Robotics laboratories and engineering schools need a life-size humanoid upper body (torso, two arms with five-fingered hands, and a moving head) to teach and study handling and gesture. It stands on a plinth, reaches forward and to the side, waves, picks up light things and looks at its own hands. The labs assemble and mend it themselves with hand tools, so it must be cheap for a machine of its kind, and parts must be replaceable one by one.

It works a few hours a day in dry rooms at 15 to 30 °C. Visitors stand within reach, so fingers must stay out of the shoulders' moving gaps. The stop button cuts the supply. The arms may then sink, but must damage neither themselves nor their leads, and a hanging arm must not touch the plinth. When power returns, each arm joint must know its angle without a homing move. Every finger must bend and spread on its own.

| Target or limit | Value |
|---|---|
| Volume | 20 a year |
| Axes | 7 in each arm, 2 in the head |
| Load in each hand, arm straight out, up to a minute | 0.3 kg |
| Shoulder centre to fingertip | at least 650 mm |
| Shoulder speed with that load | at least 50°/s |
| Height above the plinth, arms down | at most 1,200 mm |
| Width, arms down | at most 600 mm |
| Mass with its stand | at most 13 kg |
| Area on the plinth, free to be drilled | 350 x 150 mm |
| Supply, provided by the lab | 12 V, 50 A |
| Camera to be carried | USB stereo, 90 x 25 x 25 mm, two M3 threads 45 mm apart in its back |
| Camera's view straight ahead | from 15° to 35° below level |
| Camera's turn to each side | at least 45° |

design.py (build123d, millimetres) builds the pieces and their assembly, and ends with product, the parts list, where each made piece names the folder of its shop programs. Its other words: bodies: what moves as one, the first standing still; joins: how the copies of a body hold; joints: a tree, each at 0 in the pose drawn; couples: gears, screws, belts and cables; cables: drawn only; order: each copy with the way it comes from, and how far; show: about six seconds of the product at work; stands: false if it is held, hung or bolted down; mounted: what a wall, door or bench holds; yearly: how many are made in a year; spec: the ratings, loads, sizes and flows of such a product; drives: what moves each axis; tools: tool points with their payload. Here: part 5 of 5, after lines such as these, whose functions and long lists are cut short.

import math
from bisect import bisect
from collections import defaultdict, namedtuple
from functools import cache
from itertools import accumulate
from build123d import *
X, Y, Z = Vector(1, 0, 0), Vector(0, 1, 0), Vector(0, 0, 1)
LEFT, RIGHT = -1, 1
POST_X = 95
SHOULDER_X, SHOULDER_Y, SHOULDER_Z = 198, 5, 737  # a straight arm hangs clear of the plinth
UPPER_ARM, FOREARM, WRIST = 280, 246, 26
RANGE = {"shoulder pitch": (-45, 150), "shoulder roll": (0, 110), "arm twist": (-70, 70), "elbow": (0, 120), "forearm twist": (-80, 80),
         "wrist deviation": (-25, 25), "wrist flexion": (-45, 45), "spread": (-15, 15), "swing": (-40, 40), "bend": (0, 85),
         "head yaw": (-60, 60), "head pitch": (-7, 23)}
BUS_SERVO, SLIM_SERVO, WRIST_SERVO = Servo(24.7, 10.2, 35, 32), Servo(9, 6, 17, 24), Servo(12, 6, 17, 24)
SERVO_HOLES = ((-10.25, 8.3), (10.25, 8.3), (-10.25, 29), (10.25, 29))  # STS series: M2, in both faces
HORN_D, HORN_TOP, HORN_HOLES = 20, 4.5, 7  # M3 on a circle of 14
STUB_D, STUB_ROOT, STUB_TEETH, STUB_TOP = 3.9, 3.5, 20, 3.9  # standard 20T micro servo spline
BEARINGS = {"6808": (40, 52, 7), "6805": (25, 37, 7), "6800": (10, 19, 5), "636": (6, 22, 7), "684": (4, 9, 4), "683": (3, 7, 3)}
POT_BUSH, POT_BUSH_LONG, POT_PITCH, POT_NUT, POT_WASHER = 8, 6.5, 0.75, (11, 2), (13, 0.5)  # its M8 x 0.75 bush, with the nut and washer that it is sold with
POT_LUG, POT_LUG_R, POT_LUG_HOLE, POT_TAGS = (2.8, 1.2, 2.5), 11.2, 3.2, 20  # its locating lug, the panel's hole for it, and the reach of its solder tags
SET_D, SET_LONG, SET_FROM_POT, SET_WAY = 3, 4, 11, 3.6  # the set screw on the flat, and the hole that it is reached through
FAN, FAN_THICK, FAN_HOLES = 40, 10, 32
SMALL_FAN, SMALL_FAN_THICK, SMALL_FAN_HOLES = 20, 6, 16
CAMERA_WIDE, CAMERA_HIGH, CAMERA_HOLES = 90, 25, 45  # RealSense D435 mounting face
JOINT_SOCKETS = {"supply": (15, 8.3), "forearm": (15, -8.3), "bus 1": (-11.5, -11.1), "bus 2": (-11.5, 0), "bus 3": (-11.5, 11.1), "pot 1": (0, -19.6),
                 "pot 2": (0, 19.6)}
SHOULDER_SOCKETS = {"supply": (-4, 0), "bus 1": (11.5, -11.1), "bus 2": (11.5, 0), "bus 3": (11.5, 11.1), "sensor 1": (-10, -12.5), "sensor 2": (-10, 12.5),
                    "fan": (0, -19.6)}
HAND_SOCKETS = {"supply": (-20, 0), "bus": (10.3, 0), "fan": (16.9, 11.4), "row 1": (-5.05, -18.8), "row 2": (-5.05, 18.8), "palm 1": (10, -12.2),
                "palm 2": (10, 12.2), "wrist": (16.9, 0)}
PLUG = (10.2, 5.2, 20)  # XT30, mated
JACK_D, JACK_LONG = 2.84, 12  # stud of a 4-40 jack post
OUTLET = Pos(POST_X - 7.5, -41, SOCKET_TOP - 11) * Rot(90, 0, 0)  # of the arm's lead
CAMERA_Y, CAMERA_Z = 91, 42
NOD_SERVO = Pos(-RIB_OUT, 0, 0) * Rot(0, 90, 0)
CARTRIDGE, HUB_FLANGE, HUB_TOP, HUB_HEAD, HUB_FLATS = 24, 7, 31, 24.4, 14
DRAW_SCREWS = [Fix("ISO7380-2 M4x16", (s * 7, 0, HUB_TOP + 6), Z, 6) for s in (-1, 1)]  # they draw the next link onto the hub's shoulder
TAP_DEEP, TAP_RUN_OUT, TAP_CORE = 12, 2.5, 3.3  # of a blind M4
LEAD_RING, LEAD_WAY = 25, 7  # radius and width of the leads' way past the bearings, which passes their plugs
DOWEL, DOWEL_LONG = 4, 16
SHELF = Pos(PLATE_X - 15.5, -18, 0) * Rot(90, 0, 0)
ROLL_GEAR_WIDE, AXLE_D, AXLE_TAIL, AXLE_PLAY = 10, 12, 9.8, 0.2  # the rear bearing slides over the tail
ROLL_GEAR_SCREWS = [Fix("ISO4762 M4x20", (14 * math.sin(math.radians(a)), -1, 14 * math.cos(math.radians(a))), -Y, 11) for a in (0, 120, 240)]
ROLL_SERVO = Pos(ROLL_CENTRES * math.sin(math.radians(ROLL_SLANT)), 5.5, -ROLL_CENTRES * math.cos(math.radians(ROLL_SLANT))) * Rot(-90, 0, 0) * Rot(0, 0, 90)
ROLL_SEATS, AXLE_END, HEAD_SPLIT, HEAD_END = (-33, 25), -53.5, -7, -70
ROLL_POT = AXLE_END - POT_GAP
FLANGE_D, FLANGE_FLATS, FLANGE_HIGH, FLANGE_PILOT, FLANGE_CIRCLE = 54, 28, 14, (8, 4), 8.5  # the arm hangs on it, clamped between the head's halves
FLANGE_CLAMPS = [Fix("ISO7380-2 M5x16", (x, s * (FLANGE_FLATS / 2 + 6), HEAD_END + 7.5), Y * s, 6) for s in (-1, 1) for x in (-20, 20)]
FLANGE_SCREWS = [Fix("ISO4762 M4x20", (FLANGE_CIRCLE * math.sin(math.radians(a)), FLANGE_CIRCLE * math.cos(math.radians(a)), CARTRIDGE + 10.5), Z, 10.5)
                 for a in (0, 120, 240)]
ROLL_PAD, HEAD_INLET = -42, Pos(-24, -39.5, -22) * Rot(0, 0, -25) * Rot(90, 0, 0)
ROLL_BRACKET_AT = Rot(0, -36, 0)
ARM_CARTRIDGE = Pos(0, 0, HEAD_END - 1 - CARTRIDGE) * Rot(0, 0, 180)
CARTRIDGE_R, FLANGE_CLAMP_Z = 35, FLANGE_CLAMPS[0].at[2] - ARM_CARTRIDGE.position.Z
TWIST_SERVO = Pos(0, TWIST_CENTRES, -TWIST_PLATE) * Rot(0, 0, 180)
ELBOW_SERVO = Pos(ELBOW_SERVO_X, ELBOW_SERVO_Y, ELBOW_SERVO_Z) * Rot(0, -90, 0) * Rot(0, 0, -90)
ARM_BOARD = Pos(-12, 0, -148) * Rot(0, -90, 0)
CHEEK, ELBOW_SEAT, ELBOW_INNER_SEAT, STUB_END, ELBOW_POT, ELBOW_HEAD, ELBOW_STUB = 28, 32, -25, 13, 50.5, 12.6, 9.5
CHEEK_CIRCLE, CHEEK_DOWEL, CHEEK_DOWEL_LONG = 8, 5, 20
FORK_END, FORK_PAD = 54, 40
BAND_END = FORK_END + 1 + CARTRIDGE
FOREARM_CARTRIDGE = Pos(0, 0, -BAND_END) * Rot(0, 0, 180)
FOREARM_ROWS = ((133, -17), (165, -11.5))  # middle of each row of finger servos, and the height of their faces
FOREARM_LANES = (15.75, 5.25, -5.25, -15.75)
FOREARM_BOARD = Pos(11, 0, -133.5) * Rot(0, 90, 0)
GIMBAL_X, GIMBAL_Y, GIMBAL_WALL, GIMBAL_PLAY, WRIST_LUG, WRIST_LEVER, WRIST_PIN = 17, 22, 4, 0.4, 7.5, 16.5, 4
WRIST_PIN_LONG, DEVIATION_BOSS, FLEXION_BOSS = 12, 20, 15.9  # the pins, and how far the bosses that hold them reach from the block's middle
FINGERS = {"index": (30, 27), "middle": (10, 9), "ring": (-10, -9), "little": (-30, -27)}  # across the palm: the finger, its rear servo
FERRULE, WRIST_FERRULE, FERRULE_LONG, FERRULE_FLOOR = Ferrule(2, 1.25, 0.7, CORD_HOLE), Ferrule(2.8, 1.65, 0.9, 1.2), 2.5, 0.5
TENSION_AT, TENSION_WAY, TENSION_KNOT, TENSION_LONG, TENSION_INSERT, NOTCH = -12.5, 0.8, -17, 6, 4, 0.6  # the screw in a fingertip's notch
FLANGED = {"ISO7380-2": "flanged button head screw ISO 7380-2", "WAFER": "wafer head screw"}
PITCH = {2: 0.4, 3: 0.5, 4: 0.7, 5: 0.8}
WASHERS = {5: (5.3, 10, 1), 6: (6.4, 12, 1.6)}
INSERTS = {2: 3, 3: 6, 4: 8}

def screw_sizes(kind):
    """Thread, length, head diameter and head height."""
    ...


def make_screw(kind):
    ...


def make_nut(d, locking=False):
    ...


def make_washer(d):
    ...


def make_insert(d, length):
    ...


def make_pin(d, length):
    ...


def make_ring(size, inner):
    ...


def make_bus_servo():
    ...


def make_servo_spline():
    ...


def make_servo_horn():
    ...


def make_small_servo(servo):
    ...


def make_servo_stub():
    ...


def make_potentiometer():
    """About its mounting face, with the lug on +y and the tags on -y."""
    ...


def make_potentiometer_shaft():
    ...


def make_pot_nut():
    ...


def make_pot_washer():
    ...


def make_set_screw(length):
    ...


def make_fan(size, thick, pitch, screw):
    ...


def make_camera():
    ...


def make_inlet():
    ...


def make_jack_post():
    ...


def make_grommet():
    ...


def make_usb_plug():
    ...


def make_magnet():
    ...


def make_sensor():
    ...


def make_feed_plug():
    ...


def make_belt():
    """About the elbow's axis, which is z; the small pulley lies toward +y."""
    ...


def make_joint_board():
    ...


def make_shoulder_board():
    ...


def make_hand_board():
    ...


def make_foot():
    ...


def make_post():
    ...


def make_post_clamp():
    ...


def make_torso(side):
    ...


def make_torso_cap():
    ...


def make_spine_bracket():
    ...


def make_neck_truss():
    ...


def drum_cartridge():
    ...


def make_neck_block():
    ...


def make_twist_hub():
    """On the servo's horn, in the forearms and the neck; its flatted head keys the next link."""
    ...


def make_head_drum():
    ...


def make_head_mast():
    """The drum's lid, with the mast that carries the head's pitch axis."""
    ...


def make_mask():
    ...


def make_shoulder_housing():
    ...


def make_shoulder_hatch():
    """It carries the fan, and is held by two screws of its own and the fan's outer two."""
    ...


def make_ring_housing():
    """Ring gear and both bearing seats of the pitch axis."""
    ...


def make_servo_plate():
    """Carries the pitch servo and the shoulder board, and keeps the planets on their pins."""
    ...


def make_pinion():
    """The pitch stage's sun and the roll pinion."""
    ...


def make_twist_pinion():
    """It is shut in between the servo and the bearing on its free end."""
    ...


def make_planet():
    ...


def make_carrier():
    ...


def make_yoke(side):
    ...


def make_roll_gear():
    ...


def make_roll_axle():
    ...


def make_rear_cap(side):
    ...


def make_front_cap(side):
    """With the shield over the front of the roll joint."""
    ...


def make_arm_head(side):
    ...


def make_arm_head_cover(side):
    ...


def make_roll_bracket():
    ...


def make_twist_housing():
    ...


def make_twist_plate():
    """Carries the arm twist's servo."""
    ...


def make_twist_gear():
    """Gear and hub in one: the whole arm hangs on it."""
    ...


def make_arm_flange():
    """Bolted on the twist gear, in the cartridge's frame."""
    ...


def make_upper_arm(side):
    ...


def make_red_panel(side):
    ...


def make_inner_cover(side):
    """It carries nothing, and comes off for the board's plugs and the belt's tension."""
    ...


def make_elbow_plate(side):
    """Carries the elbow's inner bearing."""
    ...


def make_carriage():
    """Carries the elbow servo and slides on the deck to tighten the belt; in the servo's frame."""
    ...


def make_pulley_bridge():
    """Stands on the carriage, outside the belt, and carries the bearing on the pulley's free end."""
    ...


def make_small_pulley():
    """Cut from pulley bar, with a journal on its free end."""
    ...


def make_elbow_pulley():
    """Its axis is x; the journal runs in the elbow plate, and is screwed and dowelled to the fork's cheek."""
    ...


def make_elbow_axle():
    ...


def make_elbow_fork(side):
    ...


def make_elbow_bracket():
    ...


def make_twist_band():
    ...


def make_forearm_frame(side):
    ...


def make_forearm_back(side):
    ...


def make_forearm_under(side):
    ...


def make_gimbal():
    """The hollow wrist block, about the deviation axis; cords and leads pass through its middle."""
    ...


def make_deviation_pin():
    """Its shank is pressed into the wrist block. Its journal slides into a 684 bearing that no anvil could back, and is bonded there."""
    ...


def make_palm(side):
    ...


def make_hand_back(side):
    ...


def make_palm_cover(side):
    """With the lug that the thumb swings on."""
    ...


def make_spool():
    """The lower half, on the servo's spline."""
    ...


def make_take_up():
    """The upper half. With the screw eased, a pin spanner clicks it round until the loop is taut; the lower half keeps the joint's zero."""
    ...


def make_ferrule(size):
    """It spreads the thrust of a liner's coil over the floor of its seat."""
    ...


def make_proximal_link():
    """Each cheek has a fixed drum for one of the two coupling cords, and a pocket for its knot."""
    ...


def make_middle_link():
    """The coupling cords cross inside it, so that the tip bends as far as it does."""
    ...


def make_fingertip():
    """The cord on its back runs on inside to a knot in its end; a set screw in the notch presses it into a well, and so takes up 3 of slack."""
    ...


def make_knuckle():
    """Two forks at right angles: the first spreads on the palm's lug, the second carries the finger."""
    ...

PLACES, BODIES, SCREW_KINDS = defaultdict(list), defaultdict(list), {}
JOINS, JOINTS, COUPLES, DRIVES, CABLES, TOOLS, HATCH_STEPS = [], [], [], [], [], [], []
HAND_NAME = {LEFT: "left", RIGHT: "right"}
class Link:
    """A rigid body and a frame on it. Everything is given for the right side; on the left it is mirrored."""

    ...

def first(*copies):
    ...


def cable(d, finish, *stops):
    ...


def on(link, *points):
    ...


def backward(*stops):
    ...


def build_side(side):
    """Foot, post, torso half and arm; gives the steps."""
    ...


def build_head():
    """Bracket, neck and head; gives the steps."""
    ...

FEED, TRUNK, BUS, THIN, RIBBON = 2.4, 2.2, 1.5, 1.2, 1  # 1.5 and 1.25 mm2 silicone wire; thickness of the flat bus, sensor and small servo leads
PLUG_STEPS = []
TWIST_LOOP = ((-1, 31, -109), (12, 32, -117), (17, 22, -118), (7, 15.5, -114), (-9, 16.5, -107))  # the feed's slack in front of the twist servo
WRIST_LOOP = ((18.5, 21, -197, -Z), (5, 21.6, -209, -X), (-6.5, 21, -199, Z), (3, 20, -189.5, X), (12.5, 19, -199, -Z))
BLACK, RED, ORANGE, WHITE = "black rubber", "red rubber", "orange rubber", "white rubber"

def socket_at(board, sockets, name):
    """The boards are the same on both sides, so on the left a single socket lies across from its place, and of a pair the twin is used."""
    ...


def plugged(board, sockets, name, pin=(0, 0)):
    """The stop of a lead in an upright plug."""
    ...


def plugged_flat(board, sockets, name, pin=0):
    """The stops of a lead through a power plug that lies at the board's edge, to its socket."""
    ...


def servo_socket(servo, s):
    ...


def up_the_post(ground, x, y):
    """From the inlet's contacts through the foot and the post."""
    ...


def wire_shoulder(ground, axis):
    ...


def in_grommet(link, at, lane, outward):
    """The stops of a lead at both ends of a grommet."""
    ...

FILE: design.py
def wire_feed(ground, head, arm):
    """Red, black and data lead: out of the post's socket, in a loop through the plug that is long enough for the shoulder's range, and into the arm's head.
    A second loop, inside the upper arm, pays out for the arm's twist."""
    board = arm.at(ARM_BOARD)
    if ground.side == LEFT:
        plug = head.at(Pos(-27, -72, -6) * Rot(60, 0, 0))
        loop, after = on(ground, (101, -66, 678), (122, -88, 692), (155, -110, 689), (190, -122, 668), (200, -100, 663), (186, -78, 668)), []
    else:
        plug = ground.at(Pos(179, -60, 570) * Rot(0, -100, 0))
        loop, after = on(ground, (99, -61, 664), (129, -65, 621), (154, -63, 584)), [*on(ground, (198, -58, 590), (186, -55, 646)), (head, (-31, -60, -32))]
    # The data lead is tied along the plug and has a small in-line connector of its own, which isn't drawn
    PLUG_STEPS.append(ground.step(plug.put("Feed plug"), -Z, 30))
    for d, finish, lane, dx, dz in ((FEED, RED, 2.5, 0, 1.2), (FEED, BLACK, -2.5, 0, -1.2), (THIN, ORANGE, 0, 1.6, 0)):
        moved = lambda stops: [(link, Vector(p) + (dx, 0, dz), *way) for link, p, *way in stops]
        through = [(plug, (lane, 0 if lane else 3.4, s * PLUG[2] / 2), -Z) for s in (1, -1)]
        end = plugged_flat(board, JOINT_SOCKETS, "supply", 1.4 * lane)
        coming = [*up_the_post(ground, dx - 7.5, 2 * dz), *moved([(ground, OUTLET.position + Y * 22, -Y)]), *in_grommet(ground, OUTLET, (dx, dz), 1), *moved(loop),
                  through[0]]
        going = [through[1], *moved(after), *in_grommet(head, HEAD_INLET, (dx, dz), -1), *moved(through_head(head, arm)),
                 *moved(on(arm, *TWIST_LOOP)), (arm, (-16, arm.local(end[0]).Y / 2 + 9, -109 + dz)), *end]
        for stops in (coming, going) if lane else (coming + going,):
            cable(d, finish, *stops)


def through_head(head, arm):
    """Past the roll servo and through the twist joint's slot."""
    return [*on(head, (-23, -21, -22.5), (-32, -7, -27), (-31, 10, -39), (-21, 24, -46), (-5, 26, -56)), (head, (0, LEAD_RING, HEAD_END), -Z),
            (arm, (-4, LEAD_RING - 0.4, HEAD_END - 14)), (arm, (-8, LEAD_RING - 1.4, HEAD_END - 27))]


def wire_arm(ground, axis, head, arm, fork, fore, wrist, palm):
    wire_shoulder(ground, axis)
    wire_feed(ground, head, arm)
    board, elbow = arm.at(ARM_BOARD), arm.at(Pos(0, 0, -UPPER_ARM))
    beside = lambda stops, dx: [(link, Vector(p) + (dx, 0, 0), *way) for link, p, *way in stops]
    cable(THIN, ORANGE, (head.at(ROLL_BRACKET_AT), (0, ROLL_POT - 4, 1 - POT_TAGS), -X), *on(head, (-3, -65, -25), (-17, -59, -24)),
          *in_grommet(head, HEAD_INLET, (-1.6, 0), -1), *beside(through_head(head, arm), -1.8), *on(arm, (-19, 22, -114), (-28, 6, -130), (-27, -13, -141)), plugged(board, JOINT_SOCKETS, "pot 1"))
    cable(BUS, BLACK, *backward(servo_socket(head.at(ROLL_SERVO), 1)),
          *on(head, (-12, -32, -44), (-25, -29.5, -42), (-31, -16, -40), (-31, 4, -43), (-24, 19, -49), (-3, 25.5, -60)),
          *beside(through_head(head, arm)[5:], 4), *on(arm, (-15, 22, -120), (-28, 12, -140), (-28, 3, -154)), plugged(board, JOINT_SOCKETS, "bus 2"))
    cable(BUS, BLACK, *backward(servo_socket(arm.at(ARM_CARTRIDGE * TWIST_SERVO), 1)),
          *on(arm, (4.6, -2, -139), (4, 20, -141), (-5, 29, -142), (-22, 25, -141), (-30, 6, -145), (-28, -7, -154)), plugged(board, JOINT_SOCKETS, "bus 1"))
    cable(BUS, BLACK, *backward(servo_socket(arm.at(ELBOW_SERVO), 1)),
          *on(arm, (32, 5, -170), (27, 13, -170), (4, 17, -168), (-12, 17, -168), (-26, 15, -165)), plugged(board, JOINT_SOCKETS, "bus 3"))
    to_elbow = lambda y: [*on(arm, (-11, 21 + y, -173), (1, 21 + y, -174), (9, 19 + y, -183), (10, 14 + y, -205), (7, 4 + y, -245)), (elbow, (6.5, y, 4)),
                          (fork, (6.5, y, -22), -Z)]
    cable(THIN, ORANGE, *backward(plugged(board, JOINT_SOCKETS, "pot 2")), *on(arm, (-26, 20, -154), (-22, 21, -167)), *to_elbow(2),
          *on(fork, (12, 8, -32), (26, 14, -33), (40, 14, -32.5), (51, 14, -23)), (fork, (ELBOW_POT + 4, 0, 1 - POT_TAGS), -Y))
    hand_board, band_hole, y = fore.at(FOREARM_BOARD), fore.at(Rot(0, 0, -22)), socket_at(board, JOINT_SOCKETS, "forearm")[1]
    turn = y - math.copysign(11, y)
    cable(2.4, BLACK, *backward(*plugged_flat(board, JOINT_SOCKETS, "forearm")), (arm, (-21.5, (y + turn) / 2, -113.5)), (arm, (-27, turn, -121), -Z),
          *on(arm, (-28, 6, -150), (-23, 16, -168)), *to_elbow(-1), *on(fork, (12, -4, -31), (21, -8, -36)),
          *[(band_hole, (LEAD_RING - 0.5, 0, h), -Z) for h in (-FORK_END - 1, -BAND_END)], (fore, (18.5, -4, -91)), *plugged_flat(hand_board, HAND_SOCKETS, "supply"))
    cable(BUS, BLACK, *backward(servo_socket(fore.at(FOREARM_CARTRIDGE), -1)), (fore, (4.6, -15, -112.5)), (fore, (4.6, -9, -116.5), Y),
          (fore, (4.6, 6, -116.5), Y), *on(fore, (7, 14.5, -110), (16, 14.5, -106), (23, 10, -112), (26, 3, -134)), plugged(hand_board, HAND_SOCKETS, "bus"))
    wire_hand(fore, wrist, palm, hand_board)


def wire_hand(fore, wrist, palm, board):
    (near, near_face), (far, far_face), high = *FOREARM_ROWS, SLIM_SERVO.height + RIBBON
    for k, y in enumerate(FOREARM_LANES):
        z = -near + 2 * (k - 0.5)
        cable(RIBBON, ORANGE, (fore, (near_face + high, y, z), -Y), (fore, (near_face + high, -22, z), -Y), (fore, (14, -27, z), X), (fore, (23, -23, z), Y),
              plugged(board, HAND_SOCKETS, "row 1", (3 - 2 * k, 0)))
        z = -far + 4 - 1.2 * k
        cable(RIBBON, ORANGE, (fore, (far_face + high, y, z), Y), (fore, (far_face + high, 16.5, z), Y), *on(fore, (15, 22.5, z + 9), (21.5, 20, z + 23)),
              plugged(board, HAND_SOCKETS, "row 2", (2 * k - 3, 0)))
    for finish, y in ((RED, -1), (BLACK, 1)):
        cable(RIBBON, finish, (fore, (22.5, y, -156), Z), (fore, (23.5, y + 4 * fore.side, -151)), plugged(board, HAND_SOCKETS, "fan", (0, y)))
    for s, name in ((-1, "palm 1"), (1, "palm 2")):
        cable(RIBBON, ORANGE, (fore, (11, s * 15, -187.5), Z), *on(fore, (15, s * 15, -178), (19, s * 14.5, -158), (22.5, s * 8, -151)),
              plugged(board, HAND_SOCKETS, "wrist", (0, s * 3)))
        cable(2.2, WHITE, *backward(plugged(board, HAND_SOCKETS, name)),
              *on(fore, (23, s * 15, -147), (20.5, s * 20.5, -157), (20.3, s * 21, -180)), *[(fore, (x, s * y, z), way) for x, y, z, way in WRIST_LOOP],
              *on(fore, (11.5, s * 19, -209), (9.5, s * 21.2, -217), (6.5, s * 19.5, -224.5), (4.5, s * 17.5, -233)),
              (wrist, (5, s * 14.5, -6)), (wrist, (5, s * 14.5, -WRIST)), (palm, (8.5, s * 16, -10)), (palm, (9.5, s * 18, -21), -Z))
        for y, z, bend in ((13.5, -30, (16.5, -27)), (22.5, -30, (19.5, -27)), (10, -47, (15.5, -38)), (29, -47, (21.5, -38))):
            cable(RIBBON, ORANGE, (palm, (9.5, s * 18, -21), -Z), *on(palm, (9.5, s * bend[0], bend[1]), (9.5, s * y, z)))


def wire_head(ground, drum, mask):
    """Each servo has its own lead from the left shoulder's board."""
    left = Link(ground.name, side=LEFT)
    axis, nod = left.at(Pos(0, SHOULDER_Y, SHOULDER_Z)), mask.at(NOD_SERVO)
    for finish, name, s in ((ORANGE, "bus 3", 1), (RED, "bus 1", -1)):
        rise = [*backward(plugged(axis.at(SHELF), SHOULDER_SOCKETS, name)),
                *on(axis, (96, -33, s * 10), (86, -34, s * 8.5), (76, -28, s * 6.5), (70, -19, s * 5.5), (56, -1, s * 7), (24, 3 + s, 6), (6, 1 + s, 10)), (axis, (0, s, 24), Z),
                (axis, (0, s, 40), Z), *on(ground, (0, 12 + s, 812), (-1, 27 + s, 848), (-10, 37 + s, 872)), *on(drum, (-23 + s, 24, -8), (-31 + s, 16, 25))]
        end = [(drum, (-35, 8, 68)), *on(mask, (-44, -20, -14), (-54, -4, -3), (-55.5, 9, -4.6)), servo_socket(nod, 1)] if s > 0 else \
            [(drum, (-34, 4, 66)), *on(mask, (-40, -22, -8), (-36, -16, 22), (-22, -17, 40), (-8, -22, 26)), (drum, (-6, -17, 86)),
             servo_socket(drum.at(drum_cartridge()), -1)]
        cable(BUS, finish, *rise, *end)
    plug = ground.at(Pos(POST_X - 10, -130, 4))
    PLUG_STEPS.append(ground.step(plug.put("Camera plug"), Z, 30))
    cable(3, BLACK, (mask, (0, CAMERA_Y + 3, CAMERA_Z), -Y), (mask, (0, 62, CAMERA_Z), -Y), *on(mask, (0, 18, 62), (2, -8, 40), (5, -24, 8)),
          *on(drum, (9, -22, 88), (13, -47, 62), (14, -50, 20)),
          *on(ground, (13, -26, 904), (5, -27, 869), (0, -31, 836), (0, -48, 794), (0, -55, 748), (0, -66, 731), (0, -83, 727), (1, -88, 700),
              (26, -72, 650), (68, -52, 566)), *[(ground, (90, -33, z), -Z) for z in (440, 150)], *on(ground, (POST_X - 14, -56, 80), (POST_X - 12, -76, 22)),
          (plug, (0, 25, 0), -Y), (plug, (0, 0, 0), -Y))


(right_steps, right_mounts), (left_steps, left_mounts) = build_side(RIGHT), build_side(LEFT)
ORDER = [*right_steps, *left_steps, first("@right stand"), {"put": ["@left stand"], "from": -X, "travel": 60}, *build_head(), *PLUG_STEPS, *HATCH_STEPS]


if __name__ == "__main__":
    assembly = Compound(children=[
        *[at * make_foot() for at in PLACES["Foot"]],  # Foot
        *[at * make_post() for at in PLACES["Post"]],  # Post
        *[at * make_torso(RIGHT) for at in PLACES["Torso right"]],  # Torso right
        *[at * make_torso(LEFT) for at in PLACES["Torso left"]],  # Torso left
        *[at * make_post_clamp() for at in PLACES["Post clamp"]],  # Post clamp
        *[at * make_torso_cap() for at in PLACES["Torso cap"]],  # Torso cap
        *[at * make_spine_bracket() for at in PLACES["Spine bracket"]],  # Spine bracket
        *[at * make_neck_truss() for at in PLACES["Neck truss"]],  # Neck truss
        *[at * make_neck_block() for at in PLACES["Neck block"]],  # Neck block
        *[at * make_head_drum() for at in PLACES["Head drum"]],  # Head drum
        *[at * make_head_mast() for at in PLACES["Head mast"]],  # Head mast
        *[at * make_mask() for at in PLACES["Mask"]],  # Mask
        *[at * make_twist_hub() for at in PLACES["Twist hub"]],  # Twist hub
        *[at * make_shoulder_housing() for at in PLACES["Shoulder housing"]],  # Shoulder housing
        *[at * make_shoulder_hatch() for at in PLACES["Shoulder hatch"]],  # Shoulder hatch
        *[at * make_ring_housing() for at in PLACES["Ring housing"]],  # Ring housing
        *[at * make_servo_plate() for at in PLACES["Servo plate"]],  # Servo plate
        *[at * make_pinion() for at in PLACES["Pinion"]],  # Pinion
        *[at * make_planet() for at in PLACES["Planet"]],  # Planet
        *[at * make_carrier() for at in PLACES["Carrier"]],  # Carrier
        *[at * make_yoke(RIGHT) for at in PLACES["Yoke right"]],  # Yoke right
        *[at * make_yoke(LEFT) for at in PLACES["Yoke left"]],  # Yoke left
        *[at * make_roll_gear() for at in PLACES["Roll gear"]],  # Roll gear
        *[at * make_roll_axle() for at in PLACES["Roll axle"]],  # Roll axle
        *[at * make_front_cap(RIGHT) for at in PLACES["Front cap right"]],  # Front cap right
        *[at * make_front_cap(LEFT) for at in PLACES["Front cap left"]],  # Front cap left
        *[at * make_rear_cap(RIGHT) for at in PLACES["Rear cap right"]],  # Rear cap right
        *[at * make_rear_cap(LEFT) for at in PLACES["Rear cap left"]],  # Rear cap left
        *[at * make_arm_head(RIGHT) for at in PLACES["Arm head right"]],  # Arm head right
        *[at * make_arm_head(LEFT) for at in PLACES["Arm head left"]],  # Arm head left
        *[at * make_arm_head_cover(RIGHT) for at in PLACES["Arm head cover right"]],  # Arm head cover right
        *[at * make_arm_head_cover(LEFT) for at in PLACES["Arm head cover left"]],  # Arm head cover left
        *[at * make_roll_bracket() for at in PLACES["Roll bracket"]],  # Roll bracket
        *[at * make_twist_housing() for at in PLACES["Twist housing"]],  # Twist housing
        *[at * make_twist_plate() for at in PLACES["Twist plate"]],  # Twist plate
        *[at * make_twist_gear() for at in PLACES["Twist gear"]],  # Twist gear
        *[at * make_twist_pinion() for at in PLACES["Twist pinion"]],  # Twist pinion
        *[at * make_arm_flange() for at in PLACES["Arm flange"]],  # Arm flange
        *[at * make_upper_arm(RIGHT) for at in PLACES["Upper arm right"]],  # Upper arm right
        *[at * make_upper_arm(LEFT) for at in PLACES["Upper arm left"]],  # Upper arm left
        *[at * make_red_panel(RIGHT) for at in PLACES["Red panel right"]],  # Red panel right
        *[at * make_red_panel(LEFT) for at in PLACES["Red panel left"]],  # Red panel left
        *[at * make_inner_cover(RIGHT) for at in PLACES["Inner cover right"]],  # Inner cover right
        *[at * make_inner_cover(LEFT) for at in PLACES["Inner cover left"]],  # Inner cover left
        *[at * make_elbow_plate(RIGHT) for at in PLACES["Elbow plate right"]],  # Elbow plate right
        *[at * make_elbow_plate(LEFT) for at in PLACES["Elbow plate left"]],  # Elbow plate left
        *[at * make_carriage() for at in PLACES["Servo carriage"]],  # Servo carriage
        *[at * make_pulley_bridge() for at in PLACES["Pulley bridge"]],  # Pulley bridge
        *[at * make_elbow_pulley() for at in PLACES["Elbow pulley"]],  # Elbow pulley
        *[at * make_elbow_axle() for at in PLACES["Elbow axle"]],  # Elbow axle
        *[at * make_elbow_fork(RIGHT) for at in PLACES["Elbow fork right"]],  # Elbow fork right
        *[at * make_elbow_fork(LEFT) for at in PLACES["Elbow fork left"]],  # Elbow fork left
        *[at * make_elbow_bracket() for at in PLACES["Elbow bracket"]],  # Elbow bracket
        *[at * make_twist_band() for at in PLACES["Twist band"]],  # Twist band
        *[at * make_forearm_frame(RIGHT) for at in PLACES["Forearm frame right"]],  # Forearm frame right

        *[at * make_forearm_frame(LEFT) for at in PLACES["Forearm frame left"]],  # Forearm frame left
        *[at * make_forearm_back(RIGHT) for at in PLACES["Forearm back right"]],  # Forearm back right
        *[at * make_forearm_back(LEFT) for at in PLACES["Forearm back left"]],  # Forearm back left
        *[at * make_forearm_under(RIGHT) for at in PLACES["Forearm underside right"]],  # Forearm underside right
        *[at * make_forearm_under(LEFT) for at in PLACES["Forearm underside left"]],  # Forearm underside left
        *[at * make_gimbal() for at in PLACES["Wrist block"]],  # Wrist block
        *[at * make_deviation_pin() for at in PLACES["Deviation pin"]],  # Deviation pin
        *[at * make_palm(RIGHT) for at in PLACES["Palm right"]],  # Palm right
        *[at * make_palm(LEFT) for at in PLACES["Palm left"]],  # Palm left
        *[at * make_hand_back(RIGHT) for at in PLACES["Hand back right"]],  # Hand back right
        *[at * make_hand_back(LEFT) for at in PLACES["Hand back left"]],  # Hand back left
        *[at * make_palm_cover(RIGHT) for at in PLACES["Palm cover right"]],  # Palm cover right
        *[at * make_palm_cover(LEFT) for at in PLACES["Palm cover left"]],  # Palm cover left
        *[at * make_spool() for at in PLACES["Spool"]],  # Spool
        *[at * make_take_up() for at in PLACES["Take-up spool"]],  # Take-up spool
        *[at * make_ferrule(FERRULE) for at in PLACES["Ferrule"]],  # Ferrule
        *[at * make_ferrule(WRIST_FERRULE) for at in PLACES["Wrist ferrule"]],  # Wrist ferrule
        *[at * make_knuckle() for at in PLACES["Knuckle"]],  # Knuckle
        *[at * make_proximal_link() for at in PLACES["Proximal link"]],  # Proximal link
        *[at * make_middle_link() for at in PLACES["Middle link"]],  # Middle link
        *[at * make_fingertip() for at in PLACES["Fingertip"]],  # Fingertip
        *[at * make_joint_board() for at in PLACES["Joint board"]],  # Joint board
        *[at * make_shoulder_board() for at in PLACES["Shoulder board"]],  # Shoulder board
        *[at * make_hand_board() for at in PLACES["Hand board"]],  # Hand board
        *[at * make_bus_servo() for at in PLACES["Geared servo"]],  # Geared servo
        *[at * make_servo_spline() for at in PLACES["Geared servo shaft"]],  # Geared servo shaft
        *[at * make_bus_servo() for at in PLACES["Light servo"]],  # Light servo
        *[at * make_servo_horn() for at in PLACES["Light servo horn"]],  # Light servo horn
        *[at * make_small_servo(WRIST_SERVO) for at in PLACES["Wrist servo"]],  # Wrist servo
        *[at * make_servo_stub() for at in PLACES["Wrist servo shaft"]],  # Wrist servo shaft
        *[at * make_small_servo(SLIM_SERVO) for at in PLACES["Finger servo"]],  # Finger servo
        *[at * make_servo_stub() for at in PLACES["Finger servo shaft"]],  # Finger servo shaft
        *[at * make_potentiometer() for at in PLACES["Potentiometer"]],  # Potentiometer
        *[at * make_potentiometer_shaft() for at in PLACES["Potentiometer shaft"]],  # Potentiometer shaft
        *[at * make_pot_nut() for at in PLACES["Pot nut"]],  # Pot nut
        *[at * make_pot_washer() for at in PLACES["Pot washer"]],  # Pot washer
        *[at * make_magnet() for at in PLACES["Pitch magnet"]],  # Pitch magnet
        *[at * make_sensor() for at in PLACES["Pitch sensor"]],  # Pitch sensor
        *[at * make_small_pulley() for at in PLACES["Servo pulley"]],  # Servo pulley
        *[at * make_belt() for at in PLACES["Elbow belt"]],  # Elbow belt
        *[at * make_fan(FAN, FAN_THICK, FAN_HOLES, 2.9) for at in PLACES["Shoulder fan"]],  # Shoulder fan
        *[at * make_fan(SMALL_FAN, SMALL_FAN_THICK, SMALL_FAN_HOLES, 2.2) for at in PLACES["Forearm fan"]],  # Forearm fan
        *[at * make_camera() for at in PLACES["Camera"]],  # Camera
        *[at * make_inlet() for at in PLACES["Inlet"]],  # Inlet
        *[at * make_jack_post() for at in PLACES["Jack post"]],  # Jack post
        *[at * make_grommet() for at in PLACES["Grommet"]],  # Grommet
        *[at * make_usb_plug() for at in PLACES["Camera plug"]],  # Camera plug
        *[at * make_ring("6808", False) for at in PLACES["Bearing 6808 outer"]],  # Bearing 6808 outer
        *[at * make_ring("6808", True) for at in PLACES["Bearing 6808 inner"]],  # Bearing 6808 inner
        *[at * make_ring("6805", False) for at in PLACES["Bearing 6805 outer"]],  # Bearing 6805 outer
        *[at * make_ring("6805", True) for at in PLACES["Bearing 6805 inner"]],  # Bearing 6805 inner
        *[at * make_ring("6800", False) for at in PLACES["Bearing 6800 outer"]],  # Bearing 6800 outer
        *[at * make_ring("6800", True) for at in PLACES["Bearing 6800 inner"]],  # Bearing 6800 inner
        *[at * make_ring("636", False) for at in PLACES["Bearing 636 outer"]],  # Bearing 636 outer
        *[at * make_ring("636", True) for at in PLACES["Bearing 636 inner"]],  # Bearing 636 inner
        *[at * make_ring("684", False) for at in PLACES["Bearing 684 outer"]],  # Bearing 684 outer
        *[at * make_ring("684", True) for at in PLACES["Bearing 684 inner"]],  # Bearing 684 inner
        *[at * make_ring("683", False) for at in PLACES["Bearing 683 outer"]],  # Bearing 683 outer
        *[at * make_ring("683", True) for at in PLACES["Bearing 683 inner"]],  # Bearing 683 inner
        *[at * make_pin(3, 14) for at in PLACES["Finger pin"]],  # Finger pin
        *[at * make_pin(3, 12) for at in PLACES["Knuckle pin"]],  # Knuckle pin
        *[at * make_pin(WRIST_PIN, WRIST_PIN_LONG) for at in PLACES["Wrist pin"]],  # Wrist pin
        *[at * make_pin(5, 18) for at in PLACES["Planet pin"]],  # Planet pin
        *[at * make_pin(6, 18) for at in PLACES["Head pin"]],  # Head pin
        *[at * make_insert(2, INSERTS[2]) for at in PLACES["Insert M2"]],  # Insert M2
        *[at * make_insert(3, INSERTS[3]) for at in PLACES["Insert M3"]],  # Insert M3
        *[at * make_insert(4, INSERTS[4]) for at in PLACES["Insert M4"]],  # Insert M4
        *[at * make_nut(5) for at in PLACES["Nut M5"]],  # Nut M5
        *[at * make_nut(6, True) for at in PLACES["Nut M6"]],  # Nut M6
        *[at * make_feed_plug() for at in PLACES["Feed plug"]],  # Feed plug
        *[at * make_set_screw(SET_LONG) for at in PLACES["Set screw"]],  # Set screw
        *[at * make_set_screw(TENSION_LONG) for at in PLACES["Tension screw"]],  # Tension screw
        *[at * make_insert(SET_D, TENSION_INSERT) for at in PLACES["Short insert M3"]],  # Short insert M3
        *[at * make_pin(DOWEL, DOWEL_LONG) for at in PLACES["Dowel pin"]],  # Dowel pin
        *[at * make_pin(CHEEK_DOWEL, CHEEK_DOWEL_LONG) for at in PLACES["Cheek pin"]],  # Cheek pin
        *[at * make_nut(3) for at in PLACES["Nut M3"]],  # Nut M3
        *[at * make_washer(5) for at in PLACES["Washer M5"]],  # Washer M5
        *[at * make_washer(6) for at in PLACES["Washer M6"]],  # Washer M6
        *[at * make_screw("ISO4762 M2x6") for at in PLACES["Screw M2x6"]],  # Screw M2x6
        *[at * make_screw("ISO4762 M2x8") for at in PLACES["Screw M2x8"]],  # Screw M2x8
        *[at * make_screw("ISO4762 M3x10") for at in PLACES["Screw M3x10"]],  # Screw M3x10
        *[at * make_screw("ISO4762 M3x12") for at in PLACES["Screw M3x12"]],  # Screw M3x12
        *[at * make_screw("ISO4762 M3x16") for at in PLACES["Screw M3x16"]],  # Screw M3x16
        *[at * make_screw("ISO4762 M4x16") for at in PLACES["Screw M4x16"]],  # Screw M4x16
        *[at * make_screw("ISO4762 M4x20") for at in PLACES["Screw M4x20"]],  # Screw M4x20
        *[at * make_screw("ISO4762 M4x45") for at in PLACES["Screw M4x45"]],  # Screw M4x45
        *[at * make_screw("ISO4762 M5x25") for at in PLACES["Screw M5x25"]],  # Screw M5x25
        *[at * make_screw("ISO4762 M6x90") for at in PLACES["Screw M6x90"]],  # Screw M6x90
        *[at * make_screw("TAPPING 2.2x6.5") for at in PLACES["Screw 2.2x6.5"]],  # Screw 2.2x6.5
        *[at * make_screw("TAPPING 2.2x9.5") for at in PLACES["Screw 2.2x9.5"]],  # Screw 2.2x9.5
        *[at * make_screw("TAPPING 2.2x22") for at in PLACES["Screw 2.2x22"]],  # Screw 2.2x22
        *[at * make_screw("TAPPING 2.9x6.5") for at in PLACES["Screw 2.9x6.5"]],  # Screw 2.9x6.5
        *[at * make_screw("TAPPING 2.9x9.5") for at in PLACES["Screw 2.9x9.5"]],  # Screw 2.9x9.5
        *[at * make_screw("TAPPING 2.9x13") for at in PLACES["Screw 2.9x13"]],  # Screw 2.9x13
        *[at * make_screw("TAPPING 2.9x16") for at in PLACES["Screw 2.9x16"]],  # Screw 2.9x16
        *[at * make_screw("TAPPING 2.9x19") for at in PLACES["Screw 2.9x19"]],  # Screw 2.9x19
        *[at * make_screw("WAFER M2x4") for at in PLACES["Flange screw M2x4"]],  # Flange screw M2x4
        *[at * make_screw("ISO7380-2 M3x25") for at in PLACES["Flange screw M3x25"]],  # Flange screw M3x25
        *[at * make_screw("ISO7380-2 M4x16") for at in PLACES["Flange screw M4x16"]],  # Flange screw M4x16
        *[at * make_screw("ISO7380-2 M4x25") for at in PLACES["Flange screw M4x25"]],  # Flange screw M4x25
        *[at * make_screw("ISO7380-2 M5x16") for at in PLACES["Flange screw M5x16"]],  # Flange screw M5x16
    ])


def printed(name, material="PA12", finish="black plastic"):
    return {name: {"folder": name.lower().replace(" ", "_"), "material": material, "finish": finish}}


def thread(d, pitch, a, b, male=False):
    return {"male": male, "d": d, "pitch": pitch, "from": a, "to": b}


def blind_threads(fixes, face):
    return [thread(4, PITCH[4], (*fix.at[:2], face), (*fix.at[:2], face - TAP_DEEP)) for fix in fixes]


def screw_piece(kind):
    (family, size), (d, length, head, high) = kind.split(), screw_sizes(kind)
    if family not in FLANGED:
        return {"bought": kind}
    grams = round(0.005 * (d * d * length + 0.7 * head * head * high), 1)
    return {"bought": f"{FLANGED[family]} {size}, class 10.9", "finish": "blackened steel", "material": "bolt steel 23MnB4", "grams": grams,
            "threads": [thread(d, PITCH[d], (0, 0, 0), (0, 0, -length), True)]}


def servo_pieces(name, moving, bought, grams, case_threads, moving_threads):
    return {name: {"bought": bought, "finish": "black plastic", "material": "aluminium 6061-T6", "grams": grams[0], "threads": case_threads},
            f"{name} {moving}": {"bought": bought, "finish": "steel", "material": "steel C45", "grams": grams[1], "threads": moving_threads}}


CASE_THREADS = [thread(2, 0.4, (x, y, z), (x, y, z + 6 * s)) for x, y in SERVO_HOLES for z, s in ((0, -1), (-BUS_SERVO.height, 1))]
HORN_THREADS = [thread(3, 0.5, (x, y, HORN_TOP), (x, y, 1)) for x, y in ((HORN_HOLES, 0), (-HORN_HOLES, 0), (0, HORN_HOLES), (0, -HORN_HOLES))]
STUB_THREADS = [thread(2, 0.4, (0, 0, STUB_TOP), (0, 0, -1.5))]
POT_NAME = "rotary potentiometer RV24 10k linear, 300 degrees, bush M8x0.75, 6 mm flatted shaft 15 long"
PIECES = {}
for name in ("Torso left", "Torso right", "Post clamp", "Torso cap", "Neck block"):
    PIECES |= printed(name, "PETG")
for name in ("Neck truss", "Head drum", "Head mast", "Mask", "Shoulder housing", "Ring housing", "Servo plate", "Servo carriage", "Pulley bridge",
             "Roll bracket", "Twist housing", "Twist plate", "Elbow pulley", "Elbow bracket", "Twist band", "Wrist block", "Knuckle", "Proximal link",
             "Middle link", "Fingertip", "Shoulder hatch"):
    PIECES |= printed(name)
for hand_name in HAND_NAME.values():
    for name in ("Yoke", "Front cap", "Rear cap", "Arm head", "Arm head cover", "Upper arm", "Inner cover", "Elbow plate", "Elbow fork", "Forearm frame",
                 "Forearm back", "Forearm underside", "Palm", "Hand back", "Palm cover"):
        PIECES |= printed(f"{name} {hand_name}")
    PIECES |= printed(f"Red panel {hand_name}", finish="#c8141e plastic")
PIECES |= printed("Foot", "PETG", "#c8141e plastic") | printed("Spine bracket", "PETG", "#c8141e plastic")
PIECES |= {
    "Post": {"folder": "post", "material": "stainless steel 304", "finish": "chrome"},
    "Pinion": {"folder": "pinion", "material": "alloy steel 42CrMo4", "finish": "blackened steel"},
    "Twist pinion": {"folder": "twist_pinion", "material": "alloy steel 42CrMo4", "finish": "blackened steel"},
    "Planet": {"folder": "planet", "material": "brass C360", "finish": "brass"},
    "Spool": {"folder": "spool", "material": "acetal (POM)", "finish": "white plastic"},
    "Take-up spool": {"folder": "take_up_spool", "material": "acetal (POM)", "finish": "white plastic"},
    "Ferrule": {"folder": "ferrule", "material": "brass C360", "finish": "brass"},
    "Wrist ferrule": {"folder": "wrist_ferrule", "material": "brass C360", "finish": "brass"},
    "Servo pulley": {"folder": "servo_pulley", "material": "aluminium 6061-T6", "finish": "aluminium"},
    "Twist hub": {"folder": "twist_hub", "material": "acetal (POM)", "finish": "black plastic", "threads": blind_threads(DRAW_SCREWS, HUB_TOP)},
    "Twist gear": {"folder": "twist_gear", "material": "aluminium 7075-T6", "finish": "aluminium", "threads": blind_threads(FLANGE_SCREWS, CARTRIDGE)},
    "Arm flange": {"folder": "arm_flange", "material": "aluminium 6061-T6", "finish": "aluminium",
                   "threads": [thread(5, PITCH[5], *[(fix.at[0], s * FLANGE_FLATS / 2, FLANGE_CLAMP_Z) for s in (-1, 1)]) for fix in FLANGE_CLAMPS[:2]]},
    "Carrier": {"folder": "carrier", "material": "aluminium 6061-T6", "finish": "aluminium"},
    "Roll gear": {"folder": "roll_gear", "material": "aluminium 7075-T6", "finish": "aluminium",
                  "threads": [thread(4, 0.7, (fix.at[0], -fix.at[2], 0), (fix.at[0], -fix.at[2], ROLL_GEAR_WIDE)) for fix in ROLL_GEAR_SCREWS]},
    "Roll axle": {"folder": "roll_axle", "material": "stainless steel 303", "finish": "stainless steel"},
    "Elbow axle": {"folder": "elbow_axle", "material": "stainless steel 303", "finish": "stainless steel"},
    "Deviation pin": {"folder": "deviation_pin", "material": "stainless steel 303", "finish": "stainless steel"},
    "Joint board": {"folder": "joint_board", "material": "FR4", "finish": "green"},
    "Shoulder board": {"folder": "shoulder_board", "material": "FR4", "finish": "green"},
    "Hand board": {"folder": "hand_board", "material": "FR4", "finish": "green"},
    **servo_pieces("Geared servo", "shaft", "bus servo STS3250 12 V 4.9 N m, magnetic encoder, 25T spline", (70, 4), CASE_THREADS,
                   [thread(3, 0.5, (0, 0, HORN_TOP), (0, 0, -2))]),
    **servo_pieces("Light servo", "horn", "bus servo STS3215 12 V 2.9 N m, magnetic encoder, with horn", (51, 6), CASE_THREADS, HORN_THREADS),
    **servo_pieces("Wrist servo", "shaft", "micro servo 6 V 0.44 N m, metal gears, 300 degrees, 20T spline", (19, 1), [], STUB_THREADS),
    **servo_pieces("Finger servo", "shaft", "slim micro servo 6 V 0.2 N m, metal gears, 300 degrees, 20T spline", (10.5, 0.5), [], STUB_THREADS),
    "Potentiometer": {"bought": POT_NAME, "finish": "zinc steel", "material": "steel DC01", "grams": 12,
                      "threads": [thread(POT_BUSH, POT_PITCH, (0, 0, 0), (0, 0, -POT_BUSH_LONG), True)]},
    "Potentiometer shaft": {"bought": POT_NAME, "finish": "brass", "material": "brass C360", "grams": 4},
    "Pot nut": {"bought": "panel nut M8x0.75, 11 across flats, 2 thick", "finish": "zinc steel", "material": "free-cutting steel 11SMnPb30", "grams": 0.9,
                "threads": [thread(POT_BUSH, POT_PITCH, (0, 0, 0), (0, 0, -POT_NUT[1]))]},
    "Pot washer": {"bought": "panel washer 8.2x13x0.5", "finish": "zinc steel", "material": "steel DC01", "grams": 0.3},
    "Pitch magnet": {"bought": "ring magnet 66x56x3, bonded NdFeB, magnetised across its diameter", "finish": "dark grey plastic", "material": "sintered steel",
                     "grams": 17},
    "Pitch sensor": {"bought": "linear Hall sensor SS49E, 5 V, on a three-core lead", "finish": "black plastic", "material": "PBT-GF30"},
    "Elbow belt": {"bought": "timing belt HTD 300-5M-9", "finish": "black rubber", "material": "rubber CR", "grams": 10},
    "Shoulder fan": {"bought": "fan 40x40x10 12 V 1 W", "finish": "black plastic", "material": "PBT-GF30", "grams": 14},
    "Forearm fan": {"bought": "fan 20x20x6 12 V 0.5 W", "finish": "black plastic", "material": "PBT-GF30", "grams": 3},
    "Camera": {"bought": "USB stereo depth camera 90x25x25, 5 V 2 W", "finish": "black plastic", "material": "aluminium 6061-T6", "grams": 72,
               "threads": [thread(3, 0.5, (s * CAMERA_HOLES / 2, 0, 0), (s * CAMERA_HOLES / 2, 5, 0)) for s in (-1, 1)]},
    "Feed plug": {"bought": "in-line plug and socket XT30, 15 A, 30 A peak", "finish": "yellow plastic", "material": "PA6", "grams": 3},
    "Inlet": {"bought": "panel connector D-sub 9W4, 20 A power contacts", "finish": "zinc steel", "material": "steel DC01", "grams": 20},
    "Jack post": {"bought": "D-sub jack post 4-40, 12 mm stud", "finish": "zinc steel", "material": "free-cutting steel 11SMnPb30", "grams": 1,
                  "threads": [thread(JACK_D, -0.635, (0, 0, 0), (0, 0, -JACK_LONG), True)]},
    "Grommet": {"bought": "split cable grommet, 11 mm hole, 4 mm wall, 5 mm bore", "finish": "black rubber", "material": "rubber EPDM", "grams": 1},
    "Camera plug": {"bought": "USB 3 A plug, moulded on the camera's lead", "finish": "black plastic", "material": "PVC", "grams": 8},
    **{f"Bearing {size} {ring}": {"bought": "ball bearing {}-2Z {}x{}x{}".format(size, *BEARINGS[size]), "finish": "steel", "material": "bearing steel 100Cr6",
                                  "grams": grams}
       for size, weights in (("6808", (21, 12)), ("636", (9, 4))) for ring, grams in zip(("outer", "inner"), weights)},
    **{f"Bearing {size} {ring}": {"bought": f"BEARING {size}"} for size in ("6805", "6800", "684", "683") for ring in ("outer", "inner")},
    **{f"{name} pin": {"bought": f"ISO2338 {size}"}
       for name, size in (("Finger", "3x14"), ("Knuckle", "3x12"), ("Wrist", f"{WRIST_PIN}x{WRIST_PIN_LONG}"), ("Planet", "5x18"), ("Head", "6x18"),
                          ("Dowel", f"{DOWEL}x{DOWEL_LONG}"), ("Cheek", f"{CHEEK_DOWEL}x{CHEEK_DOWEL_LONG}"))},
    **{f"Insert M{d}": {"bought": f"INSERT M{d}x{length}"} for d, length in INSERTS.items()},
    "Short insert M3": {"bought": f"INSERT M{SET_D}x{TENSION_INSERT}"},
    "Set screw": {"bought": f"ISO4026 M{SET_D}x{SET_LONG}"}, "Tension screw": {"bought": f"ISO4026 M{SET_D}x{TENSION_LONG}"},
    "Nut M3": {"bought": "ISO4032 M3"}, "Nut M5": {"bought": "ISO4032 M5"}, "Nut M6": {"bought": "ISO7040 M6"},
    **{f"Washer M{d}": {"bought": f"ISO7089 M{d}"} for d in WASHERS},
    # The screws in servo outputs, horns, gears, axles and fingertips, and the belt's jack screws, are set with medium threadlocker.
    **{name: screw_piece(kind) for name, kind in SCREW_KINDS.items()},
}


def fingers(side, base, curl):
    return {f"{side} {finger} {joint}": angle for finger in FINGERS for joint, angle in (("base", base), ("middle", curl))}


def arm_move(side, *angles):
    return {f"{side} {joint}": angle for joint, angle in zip(RANGE, angles)}


def thumb(side, *angles):
    return {f"{side} thumb {joint}": angle for joint, angle in zip(("swing", "base", "middle", "tip"), angles)}


SHOW = [{"move": arm_move("left", 25, -16, 17, 10, -35, -8, 15) | arm_move("right", 25, 17, -25, 85, 40, 0,
        0) | thumb("left", -15, -35, -10, -10) | {"head yaw": 25, "head pitch": -10}, "seconds": 1.6},
        {"move": fingers("left", 45, 35) | thumb("left", 10, -10, 10, 10), "seconds": 0.9},
        {"move": arm_move("left", -15, -16, 35, 70, 30, 0, -15) | arm_move("right", 35, 22, 15, 95, -30, 20, 15) | {"head yaw": -25, "head pitch": 5},
         "seconds": 1.6},
        {"move": arm_move("right", 35, 22, -25, 85, 30, -20, -15) | fingers("right", 35, 30) | thumb("right", 15, -20, 15, 15), "seconds": 1},
        {"move": {joint["name"]: 0 for joint in JOINTS if "range" in joint and not (joint["name"].endswith("tip") and "thumb" not in joint["name"])},
         "seconds": 1.8}]

product = {
    "name": "HOPE-Lite humanoid upper body",
    "yearly": 20,
    "pieces": PIECES,
    "bodies": BODIES,
    "joins": JOINS,
    "joints": JOINTS,
    "couples": COUPLES,
    "drives": DRIVES,
    "tools": TOOLS,
    # Rails. 12 V, 50 A from an enclosed supply under the plinth, not drawn, whose stop button and contactor cut it. Each foot's inlet has a serial bus and
    # two circuits, each fused at the supply:
    #   Trunk (2 x 1.25 mm2 and data, 10 A fuse, 10 A VH plug) to the shoulder board: pitch servo 3.2 A at its limit, fan, and the two Hall sensors of the pitch axis;
    #   the left one also feeds both head servos, 2.7 A each.
    #   Feed (2 x 1.5 mm2, 15 A fuse, XT30 and MR30 plugs: 15 A, 30 A for seconds) to the upper arm's board: roll 3.4, twist 2.4 and elbow servo 2.5 A
    #   at their limits, both potentiometers, and the forearm.
    #   Forearm lead (3 x 1 mm2, 12 A fuse, MR30 plugs) to the hand board: twist servo 2.7 A, fan, and four 6 V, 5 A converters with 4.4 A at most on each
    #   when all 18 small servos stall; 11 A in all. Each small servo has its own pulse line, and its own return through a shunt, which the
    #   hand's controller reads every 5 ms. A digit closes until its servo draws its rated current (0.28 A), and is eased back to hold that, which limits
    #   its torque and tells of the grip; if a servo stays over it for 2 s the controller switches the converters off, and they are off while it is in reset.
    #   Every bus servo has a socket, a lead and a 3.5 A fuse of its own, and every fan a 0.5 A fuse. Each board makes 5 V, 0.1 A for its controller and sensors.
    #   The camera takes 5 V from the host's USB through its own lead.
    # Every servo has its driver and a one-turn sensor in its case. Pitch, roll and elbow, whose servos turn further or drive a belt, are also read at the joint.
    # There are no brakes: the arms sink when the rail is cut.
    "cables": CABLES,
    "order": ORDER,
    "show": SHOW,
    "stands": False,
    "mounted": right_mounts + left_mounts,  # four M6 bolts hold each foot; they belong to the plinth
    "spec": {"grams": 11000, "volts": 12},
}
